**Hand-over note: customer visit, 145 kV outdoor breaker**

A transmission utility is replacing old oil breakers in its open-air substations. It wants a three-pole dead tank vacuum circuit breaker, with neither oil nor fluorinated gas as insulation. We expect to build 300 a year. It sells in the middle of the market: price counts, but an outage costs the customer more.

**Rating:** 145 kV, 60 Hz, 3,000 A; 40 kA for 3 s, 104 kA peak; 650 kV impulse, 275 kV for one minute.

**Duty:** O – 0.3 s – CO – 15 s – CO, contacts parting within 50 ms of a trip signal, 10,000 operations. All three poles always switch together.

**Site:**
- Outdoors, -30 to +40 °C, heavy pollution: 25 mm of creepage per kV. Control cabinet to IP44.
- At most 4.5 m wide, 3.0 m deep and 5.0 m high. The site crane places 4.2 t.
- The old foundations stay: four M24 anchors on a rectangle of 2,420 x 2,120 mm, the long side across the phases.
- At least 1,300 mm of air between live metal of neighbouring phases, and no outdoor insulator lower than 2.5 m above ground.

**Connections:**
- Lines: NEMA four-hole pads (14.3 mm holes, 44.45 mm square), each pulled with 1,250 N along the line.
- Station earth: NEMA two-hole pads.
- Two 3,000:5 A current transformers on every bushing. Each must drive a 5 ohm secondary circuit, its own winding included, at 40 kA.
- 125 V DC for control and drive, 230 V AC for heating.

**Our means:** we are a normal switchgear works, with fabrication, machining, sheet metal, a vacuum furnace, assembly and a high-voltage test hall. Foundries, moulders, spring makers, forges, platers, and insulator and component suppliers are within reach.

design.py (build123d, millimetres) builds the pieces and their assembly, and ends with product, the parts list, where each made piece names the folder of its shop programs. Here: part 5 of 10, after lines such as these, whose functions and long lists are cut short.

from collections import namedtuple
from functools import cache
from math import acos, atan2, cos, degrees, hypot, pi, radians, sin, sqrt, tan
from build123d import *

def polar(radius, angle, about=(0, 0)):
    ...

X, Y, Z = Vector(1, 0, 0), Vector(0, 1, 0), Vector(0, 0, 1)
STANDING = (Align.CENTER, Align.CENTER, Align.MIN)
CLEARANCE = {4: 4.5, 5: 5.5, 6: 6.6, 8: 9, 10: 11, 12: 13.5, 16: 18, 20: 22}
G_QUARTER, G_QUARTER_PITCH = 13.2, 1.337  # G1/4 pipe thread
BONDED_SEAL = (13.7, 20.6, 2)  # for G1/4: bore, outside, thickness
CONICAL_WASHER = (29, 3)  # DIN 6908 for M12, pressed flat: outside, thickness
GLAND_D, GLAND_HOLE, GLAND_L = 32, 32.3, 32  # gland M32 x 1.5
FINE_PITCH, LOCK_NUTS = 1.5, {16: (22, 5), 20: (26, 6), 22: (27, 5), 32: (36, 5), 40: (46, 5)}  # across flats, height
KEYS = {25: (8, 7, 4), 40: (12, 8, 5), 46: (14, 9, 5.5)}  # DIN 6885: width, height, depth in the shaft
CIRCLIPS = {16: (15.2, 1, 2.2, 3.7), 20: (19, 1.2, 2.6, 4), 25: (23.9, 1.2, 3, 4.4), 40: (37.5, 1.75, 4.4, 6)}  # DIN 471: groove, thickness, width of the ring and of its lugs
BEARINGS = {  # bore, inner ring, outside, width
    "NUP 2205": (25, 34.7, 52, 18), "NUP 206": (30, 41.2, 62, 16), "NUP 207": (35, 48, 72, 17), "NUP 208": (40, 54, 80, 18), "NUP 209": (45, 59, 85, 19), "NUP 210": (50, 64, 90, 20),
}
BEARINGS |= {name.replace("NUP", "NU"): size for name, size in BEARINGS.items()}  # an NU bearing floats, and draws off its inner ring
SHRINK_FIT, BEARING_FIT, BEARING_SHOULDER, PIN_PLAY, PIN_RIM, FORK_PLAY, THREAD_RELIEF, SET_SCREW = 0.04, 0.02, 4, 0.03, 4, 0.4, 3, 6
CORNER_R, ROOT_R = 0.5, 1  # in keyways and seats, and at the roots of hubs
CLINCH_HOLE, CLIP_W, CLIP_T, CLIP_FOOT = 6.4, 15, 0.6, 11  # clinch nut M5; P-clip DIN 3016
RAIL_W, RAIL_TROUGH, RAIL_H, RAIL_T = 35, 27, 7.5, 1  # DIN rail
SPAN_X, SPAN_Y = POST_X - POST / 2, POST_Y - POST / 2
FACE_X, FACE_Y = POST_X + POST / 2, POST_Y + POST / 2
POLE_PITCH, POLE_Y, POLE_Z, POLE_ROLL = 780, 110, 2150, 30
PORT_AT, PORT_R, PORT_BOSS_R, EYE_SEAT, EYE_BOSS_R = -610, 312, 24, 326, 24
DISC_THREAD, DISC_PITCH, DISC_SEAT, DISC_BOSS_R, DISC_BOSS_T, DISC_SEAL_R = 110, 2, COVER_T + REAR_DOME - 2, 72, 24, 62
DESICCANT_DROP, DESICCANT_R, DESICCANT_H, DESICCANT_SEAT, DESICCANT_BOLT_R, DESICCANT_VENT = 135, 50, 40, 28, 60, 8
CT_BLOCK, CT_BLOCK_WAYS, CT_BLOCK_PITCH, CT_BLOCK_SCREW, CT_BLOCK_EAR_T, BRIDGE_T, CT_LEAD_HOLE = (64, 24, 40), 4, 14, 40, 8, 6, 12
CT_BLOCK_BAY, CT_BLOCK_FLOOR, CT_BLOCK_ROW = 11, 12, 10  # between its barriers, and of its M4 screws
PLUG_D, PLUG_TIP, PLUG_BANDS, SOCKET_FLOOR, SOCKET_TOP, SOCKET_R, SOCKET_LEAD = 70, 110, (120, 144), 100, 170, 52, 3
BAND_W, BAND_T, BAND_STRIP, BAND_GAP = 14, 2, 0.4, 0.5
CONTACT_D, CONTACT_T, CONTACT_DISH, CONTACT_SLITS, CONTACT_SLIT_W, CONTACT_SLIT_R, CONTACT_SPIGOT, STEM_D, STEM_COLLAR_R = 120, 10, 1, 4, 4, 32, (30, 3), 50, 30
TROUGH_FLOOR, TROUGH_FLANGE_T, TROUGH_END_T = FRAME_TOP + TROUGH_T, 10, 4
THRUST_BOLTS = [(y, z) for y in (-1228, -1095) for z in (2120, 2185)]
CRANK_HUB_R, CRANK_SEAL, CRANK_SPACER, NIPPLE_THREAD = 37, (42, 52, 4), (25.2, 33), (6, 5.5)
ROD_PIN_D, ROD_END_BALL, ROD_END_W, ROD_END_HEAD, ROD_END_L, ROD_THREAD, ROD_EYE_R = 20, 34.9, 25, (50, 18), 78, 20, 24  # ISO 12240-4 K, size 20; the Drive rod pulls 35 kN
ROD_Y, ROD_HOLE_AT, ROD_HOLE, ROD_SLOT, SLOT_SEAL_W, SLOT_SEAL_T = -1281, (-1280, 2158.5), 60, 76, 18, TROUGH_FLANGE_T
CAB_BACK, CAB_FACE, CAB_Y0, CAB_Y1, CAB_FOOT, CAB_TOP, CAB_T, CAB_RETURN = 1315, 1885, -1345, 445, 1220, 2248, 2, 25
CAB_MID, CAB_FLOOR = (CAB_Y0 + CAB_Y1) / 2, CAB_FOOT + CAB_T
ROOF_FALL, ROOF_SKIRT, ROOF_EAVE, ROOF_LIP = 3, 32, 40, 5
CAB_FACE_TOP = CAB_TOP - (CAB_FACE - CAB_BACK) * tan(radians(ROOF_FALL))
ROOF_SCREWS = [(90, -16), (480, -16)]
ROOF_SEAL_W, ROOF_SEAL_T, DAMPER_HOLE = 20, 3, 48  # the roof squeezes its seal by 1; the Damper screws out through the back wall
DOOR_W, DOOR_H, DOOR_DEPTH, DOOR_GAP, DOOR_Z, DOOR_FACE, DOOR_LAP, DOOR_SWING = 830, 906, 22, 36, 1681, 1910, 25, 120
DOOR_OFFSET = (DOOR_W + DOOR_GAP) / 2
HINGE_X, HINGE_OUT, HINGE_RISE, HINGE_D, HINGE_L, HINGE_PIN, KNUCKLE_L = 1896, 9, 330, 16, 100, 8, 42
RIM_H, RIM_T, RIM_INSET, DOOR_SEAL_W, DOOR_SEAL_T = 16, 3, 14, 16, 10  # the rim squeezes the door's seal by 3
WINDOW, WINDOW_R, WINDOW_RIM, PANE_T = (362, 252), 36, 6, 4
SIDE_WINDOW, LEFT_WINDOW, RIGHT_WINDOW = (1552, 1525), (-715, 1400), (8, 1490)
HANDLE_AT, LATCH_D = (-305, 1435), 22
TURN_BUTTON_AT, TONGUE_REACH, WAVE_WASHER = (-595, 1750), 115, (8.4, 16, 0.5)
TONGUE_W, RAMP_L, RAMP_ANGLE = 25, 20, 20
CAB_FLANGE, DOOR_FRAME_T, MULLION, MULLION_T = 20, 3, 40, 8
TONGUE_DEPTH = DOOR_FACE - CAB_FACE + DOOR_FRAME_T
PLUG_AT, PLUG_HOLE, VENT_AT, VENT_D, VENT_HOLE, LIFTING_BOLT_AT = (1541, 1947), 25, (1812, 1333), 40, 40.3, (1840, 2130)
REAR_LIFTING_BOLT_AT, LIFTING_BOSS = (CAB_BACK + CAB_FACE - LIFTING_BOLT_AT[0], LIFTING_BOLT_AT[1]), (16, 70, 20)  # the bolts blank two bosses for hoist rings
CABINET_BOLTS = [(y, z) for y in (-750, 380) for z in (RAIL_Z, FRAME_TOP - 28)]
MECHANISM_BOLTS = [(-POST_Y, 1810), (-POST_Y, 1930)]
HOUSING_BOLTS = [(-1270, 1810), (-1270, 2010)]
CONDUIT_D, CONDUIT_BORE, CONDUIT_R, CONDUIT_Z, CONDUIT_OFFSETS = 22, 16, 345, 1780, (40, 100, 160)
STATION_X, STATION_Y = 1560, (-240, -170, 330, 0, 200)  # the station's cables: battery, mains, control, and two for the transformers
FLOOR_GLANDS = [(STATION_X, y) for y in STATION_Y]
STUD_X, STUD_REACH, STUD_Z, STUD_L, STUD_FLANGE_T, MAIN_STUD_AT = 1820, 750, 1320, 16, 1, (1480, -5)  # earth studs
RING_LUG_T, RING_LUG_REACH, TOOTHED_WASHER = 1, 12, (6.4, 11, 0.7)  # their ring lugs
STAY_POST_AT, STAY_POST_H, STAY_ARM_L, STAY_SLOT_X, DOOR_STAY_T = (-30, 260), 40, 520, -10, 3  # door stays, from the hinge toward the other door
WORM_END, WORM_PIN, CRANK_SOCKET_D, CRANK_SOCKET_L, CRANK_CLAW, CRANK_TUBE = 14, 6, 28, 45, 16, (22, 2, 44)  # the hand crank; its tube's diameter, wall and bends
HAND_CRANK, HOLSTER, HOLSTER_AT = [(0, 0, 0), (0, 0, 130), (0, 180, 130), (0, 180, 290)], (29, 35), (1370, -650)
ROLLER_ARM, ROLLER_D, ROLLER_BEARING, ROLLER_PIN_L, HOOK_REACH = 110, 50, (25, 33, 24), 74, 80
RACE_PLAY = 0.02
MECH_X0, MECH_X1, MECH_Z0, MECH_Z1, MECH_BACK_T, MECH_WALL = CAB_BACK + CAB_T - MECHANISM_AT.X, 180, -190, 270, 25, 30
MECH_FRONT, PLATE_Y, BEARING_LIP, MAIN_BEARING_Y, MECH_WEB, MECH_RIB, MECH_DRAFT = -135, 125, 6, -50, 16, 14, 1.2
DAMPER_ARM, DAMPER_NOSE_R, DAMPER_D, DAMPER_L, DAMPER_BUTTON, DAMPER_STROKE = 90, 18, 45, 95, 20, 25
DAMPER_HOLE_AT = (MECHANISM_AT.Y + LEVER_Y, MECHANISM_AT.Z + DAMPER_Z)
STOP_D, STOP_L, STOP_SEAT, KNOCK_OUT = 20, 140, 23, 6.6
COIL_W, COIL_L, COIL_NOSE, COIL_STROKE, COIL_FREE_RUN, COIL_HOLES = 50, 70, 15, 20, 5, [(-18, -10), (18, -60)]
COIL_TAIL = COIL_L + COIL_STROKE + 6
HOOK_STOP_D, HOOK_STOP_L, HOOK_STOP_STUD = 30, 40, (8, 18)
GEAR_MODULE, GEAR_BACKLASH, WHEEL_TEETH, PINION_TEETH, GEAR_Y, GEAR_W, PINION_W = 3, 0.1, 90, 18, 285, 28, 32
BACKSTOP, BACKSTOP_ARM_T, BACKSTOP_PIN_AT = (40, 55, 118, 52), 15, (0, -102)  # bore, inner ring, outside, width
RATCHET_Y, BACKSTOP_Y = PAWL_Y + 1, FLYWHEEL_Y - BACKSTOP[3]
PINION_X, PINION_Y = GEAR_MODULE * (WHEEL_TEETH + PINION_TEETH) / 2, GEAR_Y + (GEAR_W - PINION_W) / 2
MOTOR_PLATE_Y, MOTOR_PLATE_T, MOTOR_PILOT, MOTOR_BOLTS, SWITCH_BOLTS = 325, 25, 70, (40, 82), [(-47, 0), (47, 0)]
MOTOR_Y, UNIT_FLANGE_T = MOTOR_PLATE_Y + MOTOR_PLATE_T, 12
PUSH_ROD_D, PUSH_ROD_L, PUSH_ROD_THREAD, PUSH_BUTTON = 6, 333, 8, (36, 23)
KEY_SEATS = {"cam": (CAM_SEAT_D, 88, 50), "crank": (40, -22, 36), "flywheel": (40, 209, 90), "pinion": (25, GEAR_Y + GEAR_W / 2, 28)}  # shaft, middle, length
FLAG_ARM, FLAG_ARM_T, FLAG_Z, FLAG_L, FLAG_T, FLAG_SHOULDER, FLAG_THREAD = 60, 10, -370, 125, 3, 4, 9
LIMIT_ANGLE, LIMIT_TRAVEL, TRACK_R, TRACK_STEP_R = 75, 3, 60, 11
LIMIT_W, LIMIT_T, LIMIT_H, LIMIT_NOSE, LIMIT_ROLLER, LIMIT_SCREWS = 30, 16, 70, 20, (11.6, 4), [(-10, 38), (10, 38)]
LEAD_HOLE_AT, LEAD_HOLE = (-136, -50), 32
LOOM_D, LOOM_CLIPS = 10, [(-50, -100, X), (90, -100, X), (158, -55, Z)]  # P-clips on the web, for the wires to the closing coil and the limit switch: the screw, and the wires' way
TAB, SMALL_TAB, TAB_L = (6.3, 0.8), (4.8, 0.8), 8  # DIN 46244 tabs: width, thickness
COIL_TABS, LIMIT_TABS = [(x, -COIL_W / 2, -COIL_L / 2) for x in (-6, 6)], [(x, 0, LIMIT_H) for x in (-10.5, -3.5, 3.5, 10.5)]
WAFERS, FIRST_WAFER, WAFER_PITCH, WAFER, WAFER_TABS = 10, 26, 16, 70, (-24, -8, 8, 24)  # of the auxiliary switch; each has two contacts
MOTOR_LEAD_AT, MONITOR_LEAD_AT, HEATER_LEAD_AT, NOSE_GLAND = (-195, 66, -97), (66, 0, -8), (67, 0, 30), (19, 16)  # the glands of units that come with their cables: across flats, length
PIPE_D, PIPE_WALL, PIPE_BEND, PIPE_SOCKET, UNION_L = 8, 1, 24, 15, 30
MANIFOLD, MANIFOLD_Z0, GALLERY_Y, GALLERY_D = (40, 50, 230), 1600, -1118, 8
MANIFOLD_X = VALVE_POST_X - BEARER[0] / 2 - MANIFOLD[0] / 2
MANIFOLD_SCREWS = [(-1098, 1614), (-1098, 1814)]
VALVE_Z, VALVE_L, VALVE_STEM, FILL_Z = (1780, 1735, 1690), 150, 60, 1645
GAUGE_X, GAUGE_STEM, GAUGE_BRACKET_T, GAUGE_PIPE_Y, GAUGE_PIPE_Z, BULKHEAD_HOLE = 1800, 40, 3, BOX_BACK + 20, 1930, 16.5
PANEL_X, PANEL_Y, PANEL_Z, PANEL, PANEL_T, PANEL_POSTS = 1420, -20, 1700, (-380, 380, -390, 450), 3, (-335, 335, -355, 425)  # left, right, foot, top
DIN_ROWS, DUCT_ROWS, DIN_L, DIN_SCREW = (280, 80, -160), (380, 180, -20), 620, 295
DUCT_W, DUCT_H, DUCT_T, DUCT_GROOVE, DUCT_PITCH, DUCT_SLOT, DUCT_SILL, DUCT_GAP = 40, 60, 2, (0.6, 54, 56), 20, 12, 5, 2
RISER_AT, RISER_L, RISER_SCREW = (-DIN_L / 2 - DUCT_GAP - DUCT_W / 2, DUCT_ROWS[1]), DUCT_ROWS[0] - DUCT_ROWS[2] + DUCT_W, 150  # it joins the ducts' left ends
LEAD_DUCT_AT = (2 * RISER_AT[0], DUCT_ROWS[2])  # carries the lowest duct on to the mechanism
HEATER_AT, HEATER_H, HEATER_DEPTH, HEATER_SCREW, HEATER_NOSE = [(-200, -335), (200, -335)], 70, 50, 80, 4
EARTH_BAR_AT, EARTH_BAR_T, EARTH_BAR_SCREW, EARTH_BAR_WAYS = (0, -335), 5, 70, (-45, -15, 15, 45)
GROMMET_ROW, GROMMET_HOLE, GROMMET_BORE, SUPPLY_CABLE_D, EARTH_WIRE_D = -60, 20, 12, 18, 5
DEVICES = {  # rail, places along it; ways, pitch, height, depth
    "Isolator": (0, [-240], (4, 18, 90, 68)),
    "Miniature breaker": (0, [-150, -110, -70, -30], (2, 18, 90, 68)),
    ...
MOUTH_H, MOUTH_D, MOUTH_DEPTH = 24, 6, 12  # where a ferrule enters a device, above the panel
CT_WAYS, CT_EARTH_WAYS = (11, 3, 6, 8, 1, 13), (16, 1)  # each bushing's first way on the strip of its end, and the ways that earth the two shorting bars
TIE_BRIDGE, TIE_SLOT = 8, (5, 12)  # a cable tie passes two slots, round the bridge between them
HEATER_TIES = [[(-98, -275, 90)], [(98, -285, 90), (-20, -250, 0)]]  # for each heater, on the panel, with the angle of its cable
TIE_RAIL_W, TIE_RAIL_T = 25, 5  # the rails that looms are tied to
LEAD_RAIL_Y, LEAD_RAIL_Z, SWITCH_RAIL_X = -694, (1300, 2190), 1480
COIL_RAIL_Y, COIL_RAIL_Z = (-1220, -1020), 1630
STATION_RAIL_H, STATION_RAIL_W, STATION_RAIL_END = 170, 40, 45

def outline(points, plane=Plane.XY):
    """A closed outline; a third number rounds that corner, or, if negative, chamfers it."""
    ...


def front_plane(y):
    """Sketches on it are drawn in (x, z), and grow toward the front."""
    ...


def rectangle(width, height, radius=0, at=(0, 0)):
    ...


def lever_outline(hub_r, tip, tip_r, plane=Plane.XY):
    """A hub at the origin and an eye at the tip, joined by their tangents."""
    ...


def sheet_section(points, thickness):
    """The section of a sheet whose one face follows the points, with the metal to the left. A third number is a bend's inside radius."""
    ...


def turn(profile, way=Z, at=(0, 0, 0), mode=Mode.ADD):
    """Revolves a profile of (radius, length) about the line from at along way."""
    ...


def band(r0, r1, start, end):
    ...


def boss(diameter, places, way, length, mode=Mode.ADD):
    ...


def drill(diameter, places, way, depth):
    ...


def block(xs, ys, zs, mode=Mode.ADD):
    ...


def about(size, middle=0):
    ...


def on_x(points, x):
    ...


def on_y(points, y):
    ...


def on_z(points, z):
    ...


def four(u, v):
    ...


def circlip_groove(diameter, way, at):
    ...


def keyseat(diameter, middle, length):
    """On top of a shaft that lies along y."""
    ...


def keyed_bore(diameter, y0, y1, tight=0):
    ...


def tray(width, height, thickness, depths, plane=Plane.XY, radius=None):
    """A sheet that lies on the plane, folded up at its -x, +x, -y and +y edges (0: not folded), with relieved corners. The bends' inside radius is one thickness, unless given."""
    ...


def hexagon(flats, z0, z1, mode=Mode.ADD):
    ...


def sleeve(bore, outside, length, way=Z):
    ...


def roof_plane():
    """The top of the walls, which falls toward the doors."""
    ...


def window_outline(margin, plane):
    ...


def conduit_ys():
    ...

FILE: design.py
def make_cabinet_shell():
    """Its returns lap over the door frame's edges."""
    front = CAB_FACE + CAB_T
    corners = [(front, CAB_Y1, CAB_T), (CAB_BACK, CAB_Y1, CAB_T), (CAB_BACK, CAB_Y0, CAB_T), (front, CAB_Y0, CAB_T)]
    with BuildPart() as shell:
        extrude(outline(sheet_section([(front, CAB_Y1 - CAB_RETURN), *corners, (front, CAB_Y0 + CAB_RETURN)], CAB_T), Plane.XY.offset(CAB_FOOT)), CAB_TOP - CAB_FOOT + 1)
        split(bisect_by=roof_plane(), keep=Keep.BOTTOM)
        drill(CLEARANCE[6], [roof_plane().from_local_coords(point) for point in on_y(ROOF_SCREWS, CAB_Y0 - CAB_MID)], Y, CAB_Y1 - CAB_Y0)
        extrude(window_outline(0, Plane(on_y([SIDE_WINDOW], CAB_Y0)[0], X, Y)), CAB_T, mode=Mode.SUBTRACT)
        for diameter, point in ((PLUG_HOLE, PLUG_AT), (VENT_HOLE, VENT_AT), (CLEARANCE[16], LIFTING_BOLT_AT)):
            drill(diameter, on_y([point], CAB_Y0), Y, CAB_T)
        drill(CLEARANCE[16], on_y([REAR_LIFTING_BOLT_AT], CAB_Y1), -Y, CAB_T)
        for diameter, points in ((CLEARANCE[12], CABINET_BOLTS + THRUST_BOLTS + HOUSING_BOLTS), (CLEARANCE[16], MECHANISM_BOLTS), (ROD_HOLE, [ROD_HOLE_AT]), (DAMPER_HOLE, [DAMPER_HOLE_AT]),
                                 (GLAND_HOLE, [(y, CONDUIT_Z) for y in conduit_ys()]), (BULKHEAD_HOLE, [(LEFT_WINDOW[0], GAUGE_PIPE_Z)])):
            drill(diameter, on_x(points, CAB_BACK), X, CAB_T)
    return shell.part


def make_cabinet_pad():
    return sleeve(CLEARANCE[16], 40, CAB_BACK - FACE_X)


def make_lifting_boss():
    return sleeve(*LIFTING_BOSS)


def make_cabinet_floor():
    back, front = CAB_BACK + CAB_T, CAB_FACE - DOOR_FRAME_T
    with BuildPart() as floor:
        tray(front - back, CAB_Y1 - CAB_Y0 - 2 * CAB_T, CAB_T, (CAB_FLANGE,) * 4, Plane(((back + front) / 2, CAB_MID, 0)))
        drill(GLAND_HOLE, on_z(FLOOR_GLANDS, 0), Z, CAB_T)
    return floor.part


def make_cabinet_roof():
    depth, width = CAB_FACE - CAB_BACK + ROOF_LIP + ROOF_EAVE, CAB_Y1 - CAB_Y0 + 2 * CAB_T
    with BuildPart() as roof:
        tray(depth, width, CAB_T, (ROOF_SKIRT,) * 4, Plane((depth / 2 - ROOF_LIP, 0, 2 * CAB_T), X, -Z))
        drill(CLEARANCE[6], on_y(ROOF_SCREWS, -width / 2), Y, width)
    return roof.part


def make_roof_seal():
    """Stuck under the roof, it lies on the walls' edges and on the door frame."""
    depth, width = CAB_FACE - CAB_BACK + CAB_T, CAB_Y1 - CAB_Y0 - CAB_T
    with BuildPart() as seal:
        block((-CAB_T, depth), about(width), (CAB_T - ROOF_SEAL_T, CAB_T))
        block((ROOF_SEAL_W - CAB_T, depth - ROOF_SEAL_W), about(width - 2 * ROOF_SEAL_W), (CAB_T - ROOF_SEAL_T, CAB_T), Mode.SUBTRACT)
    return seal.part


def make_door_frame():
    section = sheet_section([(0, CAB_FOOT), (0, CAB_FACE_TOP, DOOR_FRAME_T), (-CAB_FLANGE, CAB_FACE_TOP)], DOOR_FRAME_T)
    with BuildPart() as frame:
        extrude(outline(section, front_plane(CAB_Y1 - 2 * CAB_T)), CAB_Y1 - CAB_Y0 - 4 * CAB_T)
        for y in about(2 * DOOR_OFFSET, CAB_MID):
            extrude(outline(rectangle(DOOR_W - 2 * DOOR_LAP, DOOR_H - 2 * DOOR_LAP, 10, (y, DOOR_Z)), Plane.YZ), -DOOR_FRAME_T, mode=Mode.SUBTRACT)
    return frame.part


def make_mullion():
    """It stands on edge behind the frame, and takes the pull of both latches."""
    top, notch, bend = CAB_FACE_TOP - DOOR_FRAME_T, CAB_FLOOR + CAB_FLANGE, 2 * CAB_T
    side = [(-MULLION, CAB_FLOOR), (-bend, CAB_FLOOR), (-bend, notch), (0, notch + bend), (0, top, -bend), (-MULLION, top, CAB_FLANGE - MULLION)]
    with BuildPart() as mullion:
        extrude(outline(side, Plane.XZ), MULLION_T / 2, both=True)
    return mullion.part


def rim_bar(length):
    with BuildPart() as bar:
        Box(length, RIM_T, RIM_H, align=STANDING)
    return bar.part


def make_rim_rail():
    return rim_bar(DOOR_W - 2 * RIM_INSET + RIM_T)


def make_rim_stile():
    return rim_bar(DOOR_H - 2 * RIM_INSET - RIM_T)


def door(side, window, handles=()):
    """Drawn from the middle of its outer face."""
    on_door = lambda point: (0, point[0] - CAB_MID - side * DOOR_OFFSET, point[1] - DOOR_Z)
    with BuildPart() as leaf:
        tray(DOOR_W, DOOR_H, CAB_T, (DOOR_DEPTH,) * 4, Plane((0, 0, 0), Y, -X))
        extrude(window_outline(0, Plane(on_door(window), Y, -X)), CAB_T, mode=Mode.SUBTRACT)
        for handle in handles:
            drill(LATCH_D + 0.5, [on_door(handle)], -X, CAB_T)
    return leaf.part


def make_left_door():
    return door(-1, LEFT_WINDOW)


def make_right_door():
    return door(1, RIGHT_WINDOW, [HANDLE_AT])


def stay_slider(swing):
    """How far along the door the stay's pin stands when the door is so far open."""
    post = Vector(STAY_POST_AT).rotate(Axis.Z, swing)
    return post.Y + sqrt(STAY_ARM_L**2 - (post.X - STAY_SLOT_X) ** 2)


def tapped_post(diameter, length, size, depth):
    with BuildPart() as post:
        Cylinder(diameter / 2, length, align=STANDING)
        drill(size, [(0, 0, length)], -Z, depth)
    return post.part


def make_stay_post():
    return tapped_post(20, STAY_POST_H, 6, 12)


def make_button_post():
    return tapped_post(20, TONGUE_DEPTH - CAB_T - WAVE_WASHER[2], 6, 12)


def latch_blade(thickness, hole):
    """Its bent tip draws the door onto the seal."""
    bend = (TONGUE_REACH, 0)
    with BuildPart() as blade:
        extrude(outline(sheet_section([(-TONGUE_W / 2, 0), (*bend, thickness), polar(RAMP_L, RAMP_ANGLE, bend)], thickness), Plane.XZ), TONGUE_W / 2, both=True)
        drill(hole, [(0, 0, 0)], Z, thickness)
    return blade.part


def make_turn_button():
    """It latches the left door behind the door frame, and is reached once the right door is open."""
    return latch_blade(DOOR_STAY_T, 8.3)


def make_stay_arm():
    with BuildPart() as arm:
        with BuildSketch():
            SlotCenterPoint((STAY_ARM_L / 2, 0), (0, 0), 20)
        extrude(amount=DOOR_STAY_T)
        drill(8.3, [(0, 0, 0)], Z, DOOR_STAY_T)
        drill(6, [(STAY_ARM_L, 0, 0)], Z, DOOR_STAY_T)
    return arm.part


def make_stay_rail():
    """Drawn from the middle of its slot, whose end stops the open door."""
    door_x, travel = DOOR_FACE - CAB_T - HINGE_X - STAY_SLOT_X, stay_slider(0) - stay_slider(DOOR_SWING)
    with BuildPart() as rail:
        block((-12, door_x), about(travel + 28), (0, DOOR_STAY_T))
        with BuildSketch():
            SlotCenterToCenter(travel, 8.3, rotation=90)
        extrude(amount=DOOR_STAY_T, mode=Mode.SUBTRACT)
    return rail.part


def tie_slots(places, bridge=TIE_BRIDGE):
    """At each place two slots, beside a cable that runs along the place's x."""
    width, length = TIE_SLOT
    with BuildSketch() as slots:
        with Locations(*places), GridLocations(0, bridge + width, 1, 2):
            SlotOverall(length, width)
    return slots.sketch


def ct_grommet_xs():
    """Each stands over the four ways of its bushing."""
    return [way_x("CT terminals", lot % 2, first + 1.5) for lot, first in enumerate(CT_WAYS)]

def way_x(name, lot, way):
    """Along the rail; the ways count from 1, at the left."""
    _, places, (ways, pitch, _, _) = DEVICES[name]
    return places[lot] + pitch * (way - (ways + 1) / 2)


def make_control_panel():
    with BuildPart() as panel:
        extrude(outline([(*corner, 8) for corner in band(*PANEL)]), -PANEL_T)
        drill(CLEARANCE[8], on_z(band(*PANEL_POSTS), 0), -Z, PANEL_T)
        drill(5, [(x, y, 0) for x, y, _ in panel_screws()], -Z, PANEL_T)
        drill(CLEARANCE[6], [(EARTH_BAR_AT[0] + x, EARTH_BAR_AT[1], 0) for x in EARTH_BAR_WAYS], -Z, PANEL_T)
        drill(GROMMET_HOLE, [(x, GROMMET_ROW, 0) for x in ct_grommet_xs()], -Z, PANEL_T)
        extrude(tie_slots([Pos(x, y) * Rot(0, 0, angle) for ties in HEATER_TIES for x, y, angle in ties]), -PANEL_T, mode=Mode.SUBTRACT)
    return panel.part


def panel_screws():
    """On the panel, each with the height of its head."""
    rows = [(0, y, DIN_SCREW, RAIL_T) for y in DIN_ROWS] + [(0, y, DIN_SCREW, DUCT_T) for y in DUCT_ROWS] + [(*at, HEATER_SCREW, 3) for at in HEATER_AT] + [(*EARTH_BAR_AT, EARTH_BAR_SCREW, EARTH_BAR_T)]
    riser = [(RISER_AT[0], y, DUCT_T) for y in about(2 * RISER_SCREW, RISER_AT[1])]
    return [(x + side * reach, y, seat) for x, y, reach, seat in rows for side in (-1, 1)] + riser + [(LEAD_DUCT_AT[0] + DIN_SCREW, LEAD_DUCT_AT[1], DUCT_T)]


def make_panel_post():
    return tapped_post(25, PANEL_X - PANEL_T - CAB_BACK - CAB_T, 8, 22)


def make_duct_post():
    return tapped_post(20, PANEL_X - CAB_BACK - CAB_T, 5, 14)


def make_lead_rail():
    """From the Switch rail down behind the duct, and forward to the Gauge bracket. It carries the wires of the auxiliary switch and the density monitor."""
    (foot, top), front = LEAD_RAIL_Z, GAUGE_X - GAUGE_BRACKET_T
    with BuildPart() as rail:
        extrude(outline(sheet_section([(front, foot), (PANEL_X, foot, TIE_RAIL_T), (PANEL_X, top)], TIE_RAIL_T), Plane.XZ), TIE_RAIL_W / 2, both=True)
    return rail.part


def make_switch_rail():
    """It reaches from the back wall toward the auxiliary switch, whose wires are tied under it."""
    with BuildPart() as rail:
        block((CAB_BACK + CAB_T, SWITCH_RAIL_X), about(TIE_RAIL_W), (0, TIE_RAIL_T))
    return rail.part


def make_coil_rail():
    """It stands off the back wall under the trip coils, and carries their wires."""
    (front, rear), back = COIL_RAIL_Y, CAB_BACK + CAB_T
    with BuildPart() as rail:
        extrude(outline(sheet_section([(back, front), (PANEL_X, front, TIE_RAIL_T), (PANEL_X, rear, TIE_RAIL_T), (back, rear)], TIE_RAIL_T)), TIE_RAIL_W / 2, both=True)
    return rail.part


def make_station_rail():
    """It stands on the floor behind the glands. The station's cables are tied to it below their stripped ends, and so keep off the heaters. Its x runs along the cabinet."""
    left, right, top, under = min(STATION_Y) - STATION_RAIL_END, max(STATION_Y) + STATION_RAIL_END, STATION_RAIL_H, STATION_RAIL_H - STATION_RAIL_W
    inner = left + TIE_RAIL_W, right - TIE_RAIL_W
    with BuildPart() as rail:
        extrude(outline([(left, 0), (inner[0], 0), (inner[0], under, 5), (inner[1], under, 5), (inner[1], 0), (right, 0), (right, top, 5), (left, top, 5)]), -PANEL_T)
        extrude(tie_slots([Pos(y, (top + under) / 2) * Rot(0, 0, 90) for y in STATION_Y], SUPPLY_CABLE_D), -PANEL_T, mode=Mode.SUBTRACT)
    return rail.part


def make_earth_bar():
    with BuildPart() as bar:
        block(about(2 * EARTH_BAR_SCREW + 24), about(25), (0, EARTH_BAR_T))
        drill(CLEARANCE[5], [(x, 0, 0) for x in about(2 * EARTH_BAR_SCREW)], Z, EARTH_BAR_T)
        drill(6, [(x, 0, 0) for x in EARTH_BAR_WAYS], Z, EARTH_BAR_T)
    return bar.part


def make_gauge_bracket():
    height = LEFT_WINDOW[1] - CAB_FLOOR
    with BuildPart() as bracket:
        extrude(outline(sheet_section([(-50, 0), (0, 0, 3), (0, height + 30)], GAUGE_BRACKET_T), Plane.XZ), 35, both=True)
        drill(20.5, [(0, 0, height)], -X, GAUGE_BRACKET_T)
    return bracket.part


def make_hand_crank():
    """It charges the spring when the supply has failed."""
    return pipe(HAND_CRANK, *CRANK_TUBE)


def crank_claws():
    flank = (WORM_PIN + FORK_PLAY) / 2
    return [outline([(flank, -10), (flank, CRANK_CLAW, flank), (flank - CRANK_CLAW - 10, -10)], Plane((0, 0, 0), Y * side, X * side)) for side in (1, -1)]


def crank_socket_blank():
    with BuildPart() as socket:
        turn([(0, 0), (CRANK_SOCKET_D / 2, 0, -1), (CRANK_SOCKET_D / 2, CRANK_SOCKET_L), (0, CRANK_SOCKET_L)])
        drill(WORM_END + 0.5, [(0, 0, 0)], Z, CRANK_SOCKET_L)
    return socket.part


def make_crank_socket():
    """Its claws drive the worm's cross pin one way only. If the motor starts, their ramps throw the crank off."""
    with BuildPart() as socket:
        add(crank_socket_blank())
        for claw in crank_claws():
            extrude(claw, CRANK_SOCKET_D, mode=Mode.SUBTRACT)
    return socket.part


def make_crank_holster():
    return sleeve(*HOLSTER, CRANK_SOCKET_L)


# Gas system


def tank_place(pole):
    return Pos(pole * POLE_PITCH, POLE_Y, POLE_Z) * Rot(0, pole * POLE_ROLL, 0)


def make_manifold():
    """Drawn from the foot of its gallery's axis."""
    width, depth, height = MANIFOLD
    with BuildPart() as manifold:
        block(about(width), (-17, depth - 17), (0, height))
        drill(GALLERY_D, [(0, 0, height)], -Z, MANIFOLD_Z0 + height - FILL_Z + GALLERY_D / 2)
        drill(G_QUARTER, [(0, 0, height)], -Z, 15)
        drill(G_QUARTER, [(-width / 2, 0, z - MANIFOLD_Z0) for z in (*VALVE_Z, FILL_Z)], X, width / 2)
        drill(CLEARANCE[8], [(-width / 2, y - GALLERY_Y, z - MANIFOLD_Z0) for y, z in MANIFOLD_SCREWS], X, width)
    return manifold.part


def pipe(points, diameter=PIPE_D, wall=PIPE_WALL, bend=PIPE_BEND):
    with BuildPart() as tube:
        with BuildLine() as path:
            FilletPolyline(*points, radius=bend)
        with BuildSketch(Plane(points[0], z_dir=Vector(points[1]) - Vector(points[0]))):
            Circle(diameter / 2)
            Circle(diameter / 2 - wall, mode=Mode.SUBTRACT)
        sweep(path=path.line)
    return tube.part


def pole_pipe_points(pole):
    x, y, z = MANIFOLD_X - MANIFOLD[0] / 2 - BONDED_SEAL[2] - VALVE_L, POLE_Y + PORT_AT, VALVE_Z[pole + 1]
    below = lambda reach: tuple((tank_place(pole) * Pos(0, PORT_AT, -reach)).position)
    return [(x, GALLERY_Y + UNION_L - PIPE_SOCKET, z), (x, y, z), below((POLE_Z - z) / cos(radians(pole * POLE_ROLL))), below(PORT_R + BONDED_SEAL[2] + UNION_L - PIPE_SOCKET)]


def gauge_pipe_points():
    (y, z), run_y, run_x, drop_x = LEFT_WINDOW, GAUGE_PIPE_Y, SPAN_X - 60, CAB_BACK + 60
    top, under_beam = MANIFOLD_Z0 + MANIFOLD[2] + BONDED_SEAL[2] + UNION_L - PIPE_SOCKET, GAUGE_PIPE_Z
    return [(MANIFOLD_X, GALLERY_Y, top), (MANIFOLD_X, GALLERY_Y, under_beam), (MANIFOLD_X, run_y, under_beam), (run_x, run_y, under_beam), (run_x, y, under_beam), (CAB_BACK - UNION_L + PIPE_SOCKET, y, under_beam)], \
           [(CAB_BACK + UNION_L - PIPE_SOCKET, y, under_beam), (drop_x, y, under_beam), (drop_x, y, z), (GAUGE_X - GAUGE_STEM + PIPE_SOCKET, y, z)]


def make_left_pipe():
    return pipe(pole_pipe_points(-1))


def make_middle_pipe():
    return pipe(pole_pipe_points(0))


def make_right_pipe():
    return pipe(pole_pipe_points(1))


def make_cabinet_pipe():
    return pipe(gauge_pipe_points()[0])


def make_gauge_pipe():
    return pipe(gauge_pipe_points()[1])


# Bought parts

HEXAGONS = {6: (10, 4, 5.2), 8: (13, 5.3, 6.8), 10: (16, 6.4, 8.4), 12: (18, 7.5, 10.8), 16: (24, 10, 14.8), 20: (30, 12.5, 18)}  # across flats, head, nut
KEY_SIZES = {4: 3, 5: 4, 6: 5, 8: 6, 10: 8, 12: 10, 16: 14}


@cache
def make_bolt(size, length):
    with BuildPart() as bolt:  # ISO 4017
        hexagon(HEXAGONS[size][0], 0, HEXAGONS[size][1])
        boss(size, [(0, 0, 0)], -Z, length)
    return bolt.part


@cache
def make_screw(size, length):
    with BuildPart() as screw:  # ISO 4762
        boss(1.5 * size + (size < 12), [(0, 0, 0)], Z, size)
        boss(size, [(0, 0, 0)], -Z, length)
        hexagon(KEY_SIZES[size], 0.45 * size, size, Mode.SUBTRACT)
    return screw.part


@cache
def make_washer_screw(length):
    """M12, drawn from under its captive conical washer."""
    outside, thickness = CONICAL_WASHER
    with BuildPart() as screw:  # DIN 6900-5
        boss(outside, [(0, 0, 0)], Z, thickness)
        with Locations((0, 0, thickness)):
            add(make_screw(12, length))
    return screw.part


@cache
def make_button_screw(size, length):
    with BuildPart() as screw:  # ISO 7380
        turn([(0, -length), (size / 2, -length), (size / 2, 0), (size / 2 + 2.25, 0), (size / 2 + 2.25, 0.55 * size, 0.45 * size), (0, 0.55 * size)])
        hexagon(KEY_SIZES[size] - 1, 0.22 * size, size, Mode.SUBTRACT)
    return screw.part


@cache
def make_nut(size, flats=None, height=None):
    with BuildPart() as nut:  # ISO 4032, unless its sizes are given
        hexagon(flats or HEXAGONS[size][0], 0, height or HEXAGONS[size][2])
        Hole(size / 2)
    return nut.part


def make_lock_nut(size):
    return make_nut(size, *LOCK_NUTS[size])


@cache
def make_stud(size, length):
    with BuildPart() as stud:
        boss(size, [(0, 0, 0)], -Z, length)
    return stud.part


@cache
def make_set_screw():
    with BuildPart() as screw:  # ISO 4026
        boss(SET_SCREW, [(0, 0, 0)], -Z, SET_SCREW)
        hexagon(3, -3, 0, Mode.SUBTRACT)
    return screw.part


@cache
def make_dowel(size, length):
    with BuildPart() as dowel:  # ISO 2338 and ISO 8734
        Cylinder(size / 2, length, align=STANDING)
        chamfer(dowel.edges().filter_by(GeomType.CIRCLE), size / 10)
    return dowel.part


@cache
def make_circlip(size):
    groove, thickness, ring, lug = CIRCLIPS[size]
    with BuildPart() as clip:
        turn(band(0, groove / 2 + ring, 0, thickness))
        block((0, groove / 2 + lug), about(2 * lug + thickness), (0, thickness))
        drill(groove, [(0, 0, 0)], Z, thickness)
        block((0, size), about(thickness), (0, thickness), Mode.SUBTRACT)
    return clip.part


@cache
def make_key(seat):
    diameter, _, length = KEY_SEATS[seat]
    width, height, _ = KEYS[diameter]
    with BuildPart() as key:
        with BuildSketch():
            SlotOverall(length, width, rotation=90)
        extrude(amount=height)
        chamfer(key.edges().group_by(Axis.Z)[-1], CORNER_R)
    return key.part


@cache
def make_o_ring(mean_r, cord):
    with BuildPart() as ring:
        turn([polar(cord / 2, angle, (mean_r, 0)) for angle in range(0, 360, 45)])  # the round cord has eight faces
    return ring.part


@cache
def make_inner_ring(name):
    bore, inner, _, width = BEARINGS[name]
    return sleeve(bore, inner, width)


@cache
def make_outer_ring(name):
    _, inner, outside, width = BEARINGS[name]
    with BuildPart() as ring:
        turn([(inner / 2 + 0.1, 0), (outside / 2, 0, -1), (outside / 2, width, -1), (inner / 2 + 0.1, width)])
    return ring.part


def make_needle_cage():
    bore, outside, width = ROLLER_BEARING
    return sleeve(bore + RACE_PLAY, outside, width, Y)


def make_track_roller_inner(size):
    bore, inner, _, width = size
    return sleeve(bore, inner, width, Y)


def make_track_roller(size):
    _, inner, outside, width = size
    with BuildPart() as ring:
        turn([(inner / 2 + 0.05, 0.5), (outside / 2, 0.5, -0.3), (outside / 2, width - 0.5, -0.3), (inner / 2 + 0.05, width - 0.5)], Y)
    return ring.part


def make_hook_stop():
    with BuildPart() as buffer:
        turn([(0, 0), (HOOK_STOP_D / 2, 0), (HOOK_STOP_D / 2, HOOK_STOP_L, 3), (0, HOOK_STOP_L)])
        boss(HOOK_STOP_STUD[0], [(0, 0, 0)], -Z, HOOK_STOP_STUD[1])
    return buffer.part


def make_grease_nipple():
    thread_r, length = NIPPLE_THREAD[0] / 2, NIPPLE_THREAD[1]
    with BuildPart() as nipple:  # DIN 71412 A
        turn([(0, -length), (thread_r, -length), (thread_r, 3), (2.2, 5.5), (3.25, 7.5), (1.5, 10), (0, 10)])
        hexagon(7, 0, 3)
        Hole(1)
    return nipple.part


def make_backstop_hub():
    bore, inner, _, width = BACKSTOP
    with BuildPart() as hub:
        boss(inner, [(0, 0, 0)], Y, width)
        keyed_bore(bore, 0, width)
    return hub.part


def make_backstop_case():
    """Its arm bears on a shoulder screw in the Bearing plate."""
    (_, inner, outside, width), eye = BACKSTOP, on_y([BACKSTOP_PIN_AT], PLATE_Y + MECH_WALL + 0.5 - BACKSTOP_Y)
    with BuildPart() as case:
        turn([(0, 2), (outside / 2, 2), (outside / 2, width - 2, -3), (0, width - 2)], Y)
        extrude(lever_outline(outside / 2, BACKSTOP_PIN_AT, STOP_D, front_plane(2 + BACKSTOP_ARM_T)), BACKSTOP_ARM_T)
        drill(inner + 0.2, [(0, 0, 0)], Y, width)
        boss(1.5 * STOP_D, eye, Y, BACKSTOP_ARM_T)
        drill(STOP_D + 0.2, eye, Y, width)
    return case.part


def contact_band(seat_r, crown_r):
    """A slit ring of arched strip: its edges lie in the groove, and its crown on the other part."""
    arch = [(seat_r, 0), (seat_r, 2), (crown_r, BAND_W / 2 - 1), (crown_r, BAND_W / 2 + 1), (seat_r, BAND_W - 2), (seat_r, BAND_W)]
    low, high = sorted((seat_r, crown_r))
    section = [(min(r, high - BAND_STRIP), z) for r, z in arch] + [(max(r, low + BAND_STRIP), z) for r, z in arch[::-1]]
    with BuildPart() as ring:
        revolve(outline(section, Plane.XZ), Axis.Z, 335)
    return ring.part


def make_plug_band():
    return contact_band(PLUG_D / 2 + BAND_GAP - BAND_T, PLUG_D / 2 + BAND_GAP)


def make_stem_band():
    return contact_band(STEM_D / 2 + BAND_T, STEM_D / 2)


def make_rod_end():
    """Its shank points along x."""
    with BuildPart() as end:
        Cylinder(ROD_END_HEAD[0] / 2, ROD_END_HEAD[1])
        boss(ROD_THREAD, [(22, 0, 0)], X, ROD_END_L - 22)
        Sphere(ROD_END_BALL / 2 + 0.02, mode=Mode.SUBTRACT)
    return end.part


def make_rod_end_ball():
    with BuildPart() as ball:
        Sphere(ROD_END_BALL / 2)
        Box(ROD_END_BALL + 2, ROD_END_BALL + 2, ROD_END_W, mode=Mode.INTERSECT)
        Hole(ROD_PIN_D / 2)
    return ball.part


def make_shoulder_screw(shank=(6, FLAG_THREAD), shoulder=(8, FLAG_SHOULDER), head=(13, 4), key=4):
    """Each part is given by its diameter and length."""
    top = shoulder[1] + head[1]
    with BuildPart() as screw:
        for (diameter, length), foot in ((shank, -shank[1]), (shoulder, 0), (head, shoulder[1])):
            boss(diameter, [(0, 0, foot)], Z, length)
        hexagon(key, top - 0.75 * key, top, Mode.SUBTRACT)
    return screw.part


def tabs(size, places, way, across):
    """Blades for push-on receptacles; across is the way of their width."""
    with Locations(*[Plane(place, x_dir=across, z_dir=way).location for place in places]):
        Box(*size, TAB_L, align=STANDING)


def nose_gland(place, way):
    """The gland in which a unit's own cable is sealed."""
    flats, length = NOSE_GLAND
    with BuildSketch(Plane(place, z_dir=way)) as nut:
        RegularPolygon(flats / 2, 6, major_radius=False)
    extrude(nut.sketch, length)


def make_motor_case():
    """A worm gear motor, drawn from its flange. The cross pin in the worm's free end takes the hand crank."""
    worm = (0, 66, -22)
    with BuildPart() as case:
        extrude(outline(rectangle(108, 190, 10), front_plane(UNIT_FLANGE_T)), UNIT_FLANGE_T)
        boss(MOTOR_PILOT, [(0, 0, 0)], -Y, 4)
        extrude(outline(rectangle(100, 136, 16), front_plane(120)), 120 - UNIT_FLANGE_T)
        turn([(0, 50), (36, 50), (36, 66), (50, 66), (50, 270, 12), (0, 270)], -X, worm)
        block((-230, -160), about(60, worm[1]), (worm[2] - 75, worm[2] - 35))
        nose_gland(MOTOR_LEAD_AT, -Z)
        boss(WORM_END, [X * 50 + worm], X, 22)
        boss(WORM_PIN, [X * 62 - Z * CRANK_SOCKET_D / 2 + worm], Z, CRANK_SOCKET_D)
        drill(32.2, [(0, -4, 0)], Y, 64)
        drill(CLEARANCE[8], on_y(four(*MOTOR_BOLTS), 0), Y, UNIT_FLANGE_T)
    return case.part


def make_motor_shaft():
    with BuildPart() as shaft:
        turn([(0, PINION_Y - 5), (12.5, PINION_Y - 5), (12.5, PINION_Y + PINION_W), (16, PINION_Y + PINION_W), (16, MOTOR_Y + 60), (0, MOTOR_Y + 60)], Y)
        circlip_groove(25, -Y, (0, PINION_Y, 0))
        keyseat(*KEY_SEATS["pinion"])
    return shaft.part


def make_coil():
    with BuildPart() as coil:
        extrude(outline(rectangle(COIL_W, COIL_W, 3)), -COIL_L)
        drill(10.1, [(0, 0, 0)], -Z, COIL_L)
        drill(CLEARANCE[5], on_y(COIL_HOLES, -COIL_W / 2), Y, COIL_W)
        tabs(TAB, COIL_TABS, -Y, Z)
    return coil.part


def make_coil_plunger():
    """Its tail is tapped for a push rod."""
    knob = -COIL_L - COIL_STROKE
    with BuildPart() as plunger:
        turn([(0, -COIL_TAIL), (11, -COIL_TAIL, 3), (11, knob), (5, knob), (5, 0), (8, 0), (8, 3), (5, 3), (5, COIL_NOSE, 4), (0, COIL_NOSE)])
        drill(PUSH_ROD_D, [(0, 0, -COIL_TAIL)], Z, PUSH_ROD_THREAD)
    return plunger.part


def make_damper():
    with BuildPart() as damper:
        boss(DAMPER_D, [(0, 0, 0)], -Z, DAMPER_L)
        drill(14.1, [(0, 0, 0)], -Z, 70)
    return damper.part


def make_damper_rod():
    with BuildPart() as rod:
        turn([(0, -40), (7, -40), (7, DAMPER_STROKE), (17, DAMPER_STROKE), (17, DAMPER_STROKE + DAMPER_BUTTON, 2), (0, DAMPER_STROKE + DAMPER_BUTTON)])
    return rod.part


def wafer_tabs(wafer):
    return [(x, FIRST_WAFER + WAFER_PITCH * wafer, WAFER / 2) for x in WAFER_TABS]


def make_auxiliary_switch():
    with BuildPart() as switch:
        extrude(outline(rectangle(114, 70, 8), front_plane(UNIT_FLANGE_T)), UNIT_FLANGE_T)
        boss(56, [(0, 12, 0)], Y, 168)
        with Locations(*[(0, FIRST_WAFER + WAFER_PITCH * k, 0) for k in range(WAFERS)]):
            Box(WAFER, 12, WAFER)
        tabs(TAB, [tab for k in range(WAFERS) for tab in wafer_tabs(k)], Z, X)
        drill(26.2, [(0, 0, 0)], Y, 170)
        drill(CLEARANCE[8], on_y(SWITCH_BOLTS, 0), Y, UNIT_FLANGE_T)
    return switch.part


def make_auxiliary_rotor():
    with BuildPart() as rotor:
        boss(26, [(0, 1, 0)], Y, 169)
        drill(16, [(0, 0, 0)], Y, 20)
        block(about(14), (1, 20), (5, 9))
    return rotor.part


def make_limit_switch():
    """Drawn from the rim of its roller."""
    with BuildPart() as switch:
        block(about(LIMIT_W), about(LIMIT_T), (LIMIT_NOSE, LIMIT_H))
        drill(10.1, [(0, 0, LIMIT_NOSE)], Z, 10 + LIMIT_TRAVEL + 1)
        drill(4.2, on_y(LIMIT_SCREWS, -LIMIT_T / 2), Y, LIMIT_T)
        tabs(SMALL_TAB, LIMIT_TABS, Z, Y)
    return switch.part


def make_limit_plunger():
    diameter, width = LIMIT_ROLLER
    with BuildPart() as plunger:
        turn([(0, diameter / 2), (5, diameter / 2, -1), (5, LIMIT_NOSE + 10), (0, LIMIT_NOSE + 10)])
        boss(diameter, [(0, -width / 2, diameter / 2)], Y, width)
    return plunger.part


def make_rupture_disc():
    """Its cap catches the disc, and turns the blast aside through four windows."""
    with BuildPart() as holder:
        turn([(0, -20), (DISC_THREAD / 2, -20), (DISC_THREAD / 2, 0), (DISC_SEAL_R + 6, 0), (DISC_SEAL_R + 6, 6), (54, 6), (54, 56, 3), (0, 56)])
        drill(100, [(0, 0, 0)], -Z, 20)
        drill(100, [(0, 0, 1)], Z, 51)
        for sizes in ((DISC_THREAD, 52), (52, DISC_THREAD)):
            block(*map(about, sizes), (10, 50), Mode.SUBTRACT)
    return holder.part


def make_desiccant_bag():
    with BuildPart() as bag:
        turn([(0, 0), (DESICCANT_R, 0, -8), (DESICCANT_R, DESICCANT_H, -8), (0, DESICCANT_H)])
    return bag.part


def gas_passage(start, end):
    drill(PIPE_D - 2 * PIPE_WALL, [(0, 0, start)], Z, end - start)
    drill(PIPE_D, [(0, 0, end)], -Z, PIPE_SOCKET)


def make_union():
    with BuildPart() as union:
        boss(G_QUARTER, [(0, 0, -12)], Z, UNION_L)
        hexagon(19, 0, 8)
        hexagon(17, UNION_L - 15, UNION_L)
        gas_passage(-12, UNION_L)
    return union.part


def make_bulkhead_union():
    with BuildPart() as union:
        boss(16, [(0, 0, -UNION_L)], Z, 2 * UNION_L - 15)
        hexagon(24, 0, 8)
        hexagon(19, UNION_L - 15, UNION_L)
        gas_passage(-UNION_L, UNION_L)
        drill(PIPE_D, [(0, 0, -UNION_L)], Z, PIPE_SOCKET)
    return union.part


def make_valve():
    """Its outlet is an elbow toward +y."""
    elbow = Vector(0, 0, VALVE_L)
    with BuildPart() as valve:
        turn([(0, -12), (G_QUARTER / 2, -12), (G_QUARTER / 2, 0), (10, 0), (10, VALVE_L + 12, 5), (0, VALVE_L + 12)])
        hexagon(22, 0, 18)
        boss(32, [(0, 0, VALVE_STEM - 34)], Z, 68)
        hexagon(22, VALVE_STEM + 42, VALVE_STEM + 60)
        boss(17, [elbow], Y, UNION_L)
        drill(PIPE_D - 2 * PIPE_WALL, [(0, 0, -12)], Z, VALVE_L + 16)
        drill(PIPE_D - 2 * PIPE_WALL - 0.5, [elbow], Y, UNION_L)
        drill(PIPE_D, [elbow + Y * UNION_L], -Y, PIPE_SOCKET)
        drill(14, [(0, 9, VALVE_STEM)], -Y, 30)
    return valve.part


def make_valve_handle():
    with BuildPart() as handle:
        boss(14, [(0, 9, 0)], -Y, 29)
        extrude(outline(rectangle(14, 42, 6), front_plane(-20)), 12)
        drill(PIPE_D - 2 * PIPE_WALL, [(0, 0, -10)], Z, 20)
    return handle.part


def make_filling_coupling():
    with BuildPart() as coupling:
        boss(G_QUARTER, [(0, 0, -12)], Z, 12)
        hexagon(27, 0, 14)
        turn([(0, 14), (11, 14), (11, 70), (17, 70), (17, 105, 4), (0, 105)])
        drill(6, [(0, 0, -12)], Z, 60)
    return coupling.part


def make_density_monitor():
    """Its z points back, along the stem."""
    with BuildPart() as monitor:
        turn([(0, -58), (45, -58), (45, -62), (52, -62, 2), (52, -48), (50, -48), (50, 0, 4), (10, 0), (10, GAUGE_STEM), (0, GAUGE_STEM)])
        block((45, 85), about(40), (-45, -8))
        nose_gland(MONITOR_LEAD_AT, Z)
        gas_passage(-10, GAUGE_STEM)
    return monitor.part


def make_gland(bore=CONDUIT_D):
    with BuildPart() as gland:
        turn([(0, -12), (GLAND_D / 2, -12), (GLAND_D / 2, 10), (18, 10), (18, GLAND_L, -4), (0, GLAND_L)])
        hexagon(36, 0, 6)
        Hole(bore / 2)
    return gland.part


def make_clinch_nut():
    with BuildPart() as nut:
        turn([(2.5, -0.9), (CLINCH_HOLE / 2, -0.9), (CLINCH_HOLE / 2, 0), (4.35, 0), (4.35, 2), (2.5, 2)])
    return nut.part


def make_p_clip(diameter):
    """Drawn from its screw hole; what it holds runs along x."""
    centre = (-diameter / 2 - CLIP_FOOT, diameter / 2 + CLIP_T)
    with BuildPart() as clip:
        block(about(CLIP_W), (centre[0], CLIP_W / 2), (0, 2 * CLIP_T))
        boss(diameter + 2 * CLIP_T - 0.1, on_x([centre], -CLIP_W / 2), X, CLIP_W)
        drill(diameter, on_x([centre], -CLIP_W / 2), X, CLIP_W)
        block(about(CLIP_W), (centre[0], CLIP_W), about(0.1, CLIP_T), Mode.SUBTRACT)
        drill(CLEARANCE[6], [(0, 0, 0)], Z, 2 * CLIP_T)
    return clip.part


def ct_block_xs():
    return [CT_BLOCK_PITCH * (k - (CT_BLOCK_WAYS - 1) / 2) for k in range(CT_BLOCK_WAYS)]


def make_ct_block():
    """Ring lugs lie between its barriers: those of the windings' leads above, and those of the wires to the cabinet below."""
    width, depth, height = CT_BLOCK
    with BuildPart() as terminals:
        block(about(2 * CT_BLOCK_SCREW + 16), (0, CT_BLOCK_EAR_T), about(height))
        block(about(width), (0, depth), about(height))
        drill(CLEARANCE[5], [(x, 0, 0) for x in about(2 * CT_BLOCK_SCREW)], Y, CT_BLOCK_EAR_T)
        for x in ct_block_xs():
            block(about(CT_BLOCK_BAY, x), (CT_BLOCK_FLOOR, depth), about(height), Mode.SUBTRACT)
    return terminals.part


def make_hinge_leaf():
    with BuildPart() as leaf:
        Cylinder(HINGE_D / 2, HINGE_L)
        block((CAB_FACE - HINGE_X, 0), about(HINGE_D), about(HINGE_L))
        Box(HINGE_D + 2, HINGE_D, KNUCKLE_L, mode=Mode.SUBTRACT)
        Hole(HINGE_PIN / 2 - 0.02)
    return leaf.part


def make_hinge_knuckle():
    """The door lies toward +y."""
    with BuildPart() as knuckle:
        Cylinder(HINGE_D / 2, KNUCKLE_L - 0.2)
        block((-6, HINGE_D / 2), (0, HINGE_OUT), about(KNUCKLE_L - 0.2))
        Hole(HINGE_PIN / 2 + 0.05)
    return knuckle.part


def make_hinge_pin():
    with BuildPart() as pin:
        turn([(0, -HINGE_L / 2), (HINGE_PIN / 2, -HINGE_L / 2, -1), (HINGE_PIN / 2, HINGE_L / 2), (7, HINGE_L / 2), (7, HINGE_L / 2 + 3, -1), (0, HINGE_L / 2 + 3)])
    return pin.part

def make_latch_case():
    """This and the handle are drawn from the door's outer face."""
    with BuildPart() as case:
        extrude(outline(rectangle(60, 104, 14)), 6)
        boss(LATCH_D, [(0, 0, 0)], -Z, TONGUE_DEPTH - 1)
        Hole(5.05)
    return case.part


def make_door_handle():
    with BuildPart() as handle:
        turn([(0, -TONGUE_DEPTH - 4), (5, -TONGUE_DEPTH - 4), (5, 6), (14, 6), (11, 28), (0, 28)])
        extrude(outline(rectangle(22, 96, 9), Plane.XY.offset(28)), 14)
        drill(9, [(0, -34, 28)], Z, 14)  # for a padlock
    return handle.part


def make_latch_tongue():
    return latch_blade(4, 10)


def make_door_seal():
    with BuildPart() as seal:
        for inset, mode in zip(about(DOOR_SEAL_W, RIM_INSET), (Mode.ADD, Mode.SUBTRACT)):
            extrude(outline(rectangle(DOOR_W - 2 * inset, DOOR_H - 2 * inset, DOOR_LAP - inset), Plane.XY.offset(-CAB_T)), -DOOR_SEAL_T, mode=mode)
    return seal.part


def make_pane():
    with BuildPart() as pane:
        extrude(window_outline(-5, Plane.XY), PANE_T / 2, both=True)
    return pane.part


def make_window_rubber():
    with BuildPart() as rubber:
        extrude(window_outline(0, Plane.XY), CAB_T / 2, both=True)
        for side in (-1, 1):
            extrude(window_outline(WINDOW_RIM, Plane.XY.offset(side * CAB_T / 2)), side * 5)
        extrude(window_outline(-5, Plane.XY), PANE_T / 2, both=True, mode=Mode.SUBTRACT)
        extrude(window_outline(-9, Plane.XY), 10, both=True, mode=Mode.SUBTRACT)
    return rubber.part


def make_blanking_plug():
    with BuildPart() as plug:
        turn([(0, -5), (PLUG_HOLE / 2, -5), (PLUG_HOLE / 2 + 1.5, -CAB_T), (PLUG_HOLE / 2, -CAB_T), (PLUG_HOLE / 2, 0), (17, 0), (17, 4, 3), (0, 4)])
    return plug.part


def make_damper_plug():
    radius = DAMPER_HOLE / 2 + 0.3
    with BuildPart() as plug:
        turn([(0, -TROUGH_FLANGE_T - CAB_T), (radius, -TROUGH_FLANGE_T - CAB_T, -0.5), (radius, 0), (radius + 2, 0), (radius + 2, 3, 1), (0, 3)])
    return plug.part


def make_grommet():
    hole_r = GROMMET_HOLE / 2
    with BuildPart() as grommet:
        turn([(GROMMET_BORE / 2, -2 * PANEL_T), (hole_r, -2 * PANEL_T), (hole_r + 1, -PANEL_T), (hole_r, -PANEL_T), (hole_r, 0), (hole_r + 3, 0), (hole_r + 3, 3), (GROMMET_BORE / 2, 3)])
    return grommet.part


def make_lead_bush():
    """Slit along one side. Once the receptacles have passed the hole in the mechanism's floor, it is closed round their wires and pushed in from below."""
    bore_r, hole_r, length = LOOM_D / 2, LEAD_HOLE / 2, MECH_WALL + 5
    with BuildPart() as bush:
        turn([(bore_r, -3, 2), (hole_r + 3, -3), (hole_r + 3, 0), (hole_r, 0), (hole_r, length, -1), (bore_r, length, 3)])
    return bush.part


def make_earth_stud():
    with BuildPart() as stud:
        turn([(0, 0), (6.5, 0), (6.5, STUD_FLANGE_T), (3, STUD_FLANGE_T), (3, STUD_L), (0, STUD_L)])
    return stud.part


def make_ring_lug():
    """Its barrel stands beside the stud."""
    with BuildPart() as lug:
        extrude(lever_outline(5.5, (RING_LUG_REACH, 0), 4), RING_LUG_T)
        boss(7, [(RING_LUG_REACH, 0, 0)], Z, STUD_L)
        drill(EARTH_WIRE_D, [(RING_LUG_REACH, 0, STUD_L)], -Z, 10)
        drill(6.4, [(0, 0, 0)], Z, RING_LUG_T)
    return lug.part


def make_vent():
    """Its hood is open below."""
    with BuildPart() as vent:
        with BuildSketch():
            SlotOverall(88, 56, rotation=90)
        extrude(amount=18)
        fillet(vent.edges().group_by(Axis.Z)[-1], 8)
        boss(VENT_D, [(0, 0, 0)], -Z, 12)
        drill(VENT_D - 8, [(0, 0, -12)], Z, 21)
        block(about(24), (-50, 0), (2, 9), Mode.SUBTRACT)
    return vent.part


def make_din_rail():
    with BuildPart() as rail:
        half = [(RAIL_W / 2, RAIL_H), (RAIL_TROUGH / 2 - RAIL_T, RAIL_H), (RAIL_TROUGH / 2 - RAIL_T, RAIL_T)]
        extrude(outline(sheet_section(half + [(-y, z) for y, z in half[::-1]], RAIL_T), Plane.YZ), DIN_L / 2, both=True)
        drill(5.3, [(x, 0, 0) for x in about(2 * DIN_SCREW)], Z, RAIL_T)
    return rail.part


@cache
def make_din_device(ways, pitch, height, depth):
    """A row of poles or terminals on a DIN foot, drawn from the face of the rail's lips."""
    half = [(RAIL_W / 2 + 0.1, 0), (RAIL_W / 2 + 0.1, -1.1), (RAIL_W / 2 - 1.5, -1.1), (RAIL_W / 2 + 0.1, -5), (height / 2, -5), (height / 2, 0.65 * depth), (height / 4, 0.65 * depth), (height / 4, depth)]
    with BuildPart() as device:
        extrude(outline(half + [(-y, z) for y, z in half[::-1]], Plane.YZ), ways * pitch / 2, both=True)
        with Locations((0, 0, 0.65 * depth)), GridLocations(pitch, 0.75 * height, ways, 2):
            Cylinder(2.5, 12, mode=Mode.SUBTRACT)
        for side in (-1, 1):
            drill(MOUTH_D, [(pitch * (k - (ways - 1) / 2), side * height / 2, MOUTH_H - RAIL_H) for k in range(ways)], Y * -side, MOUTH_DEPTH)
    return device.part
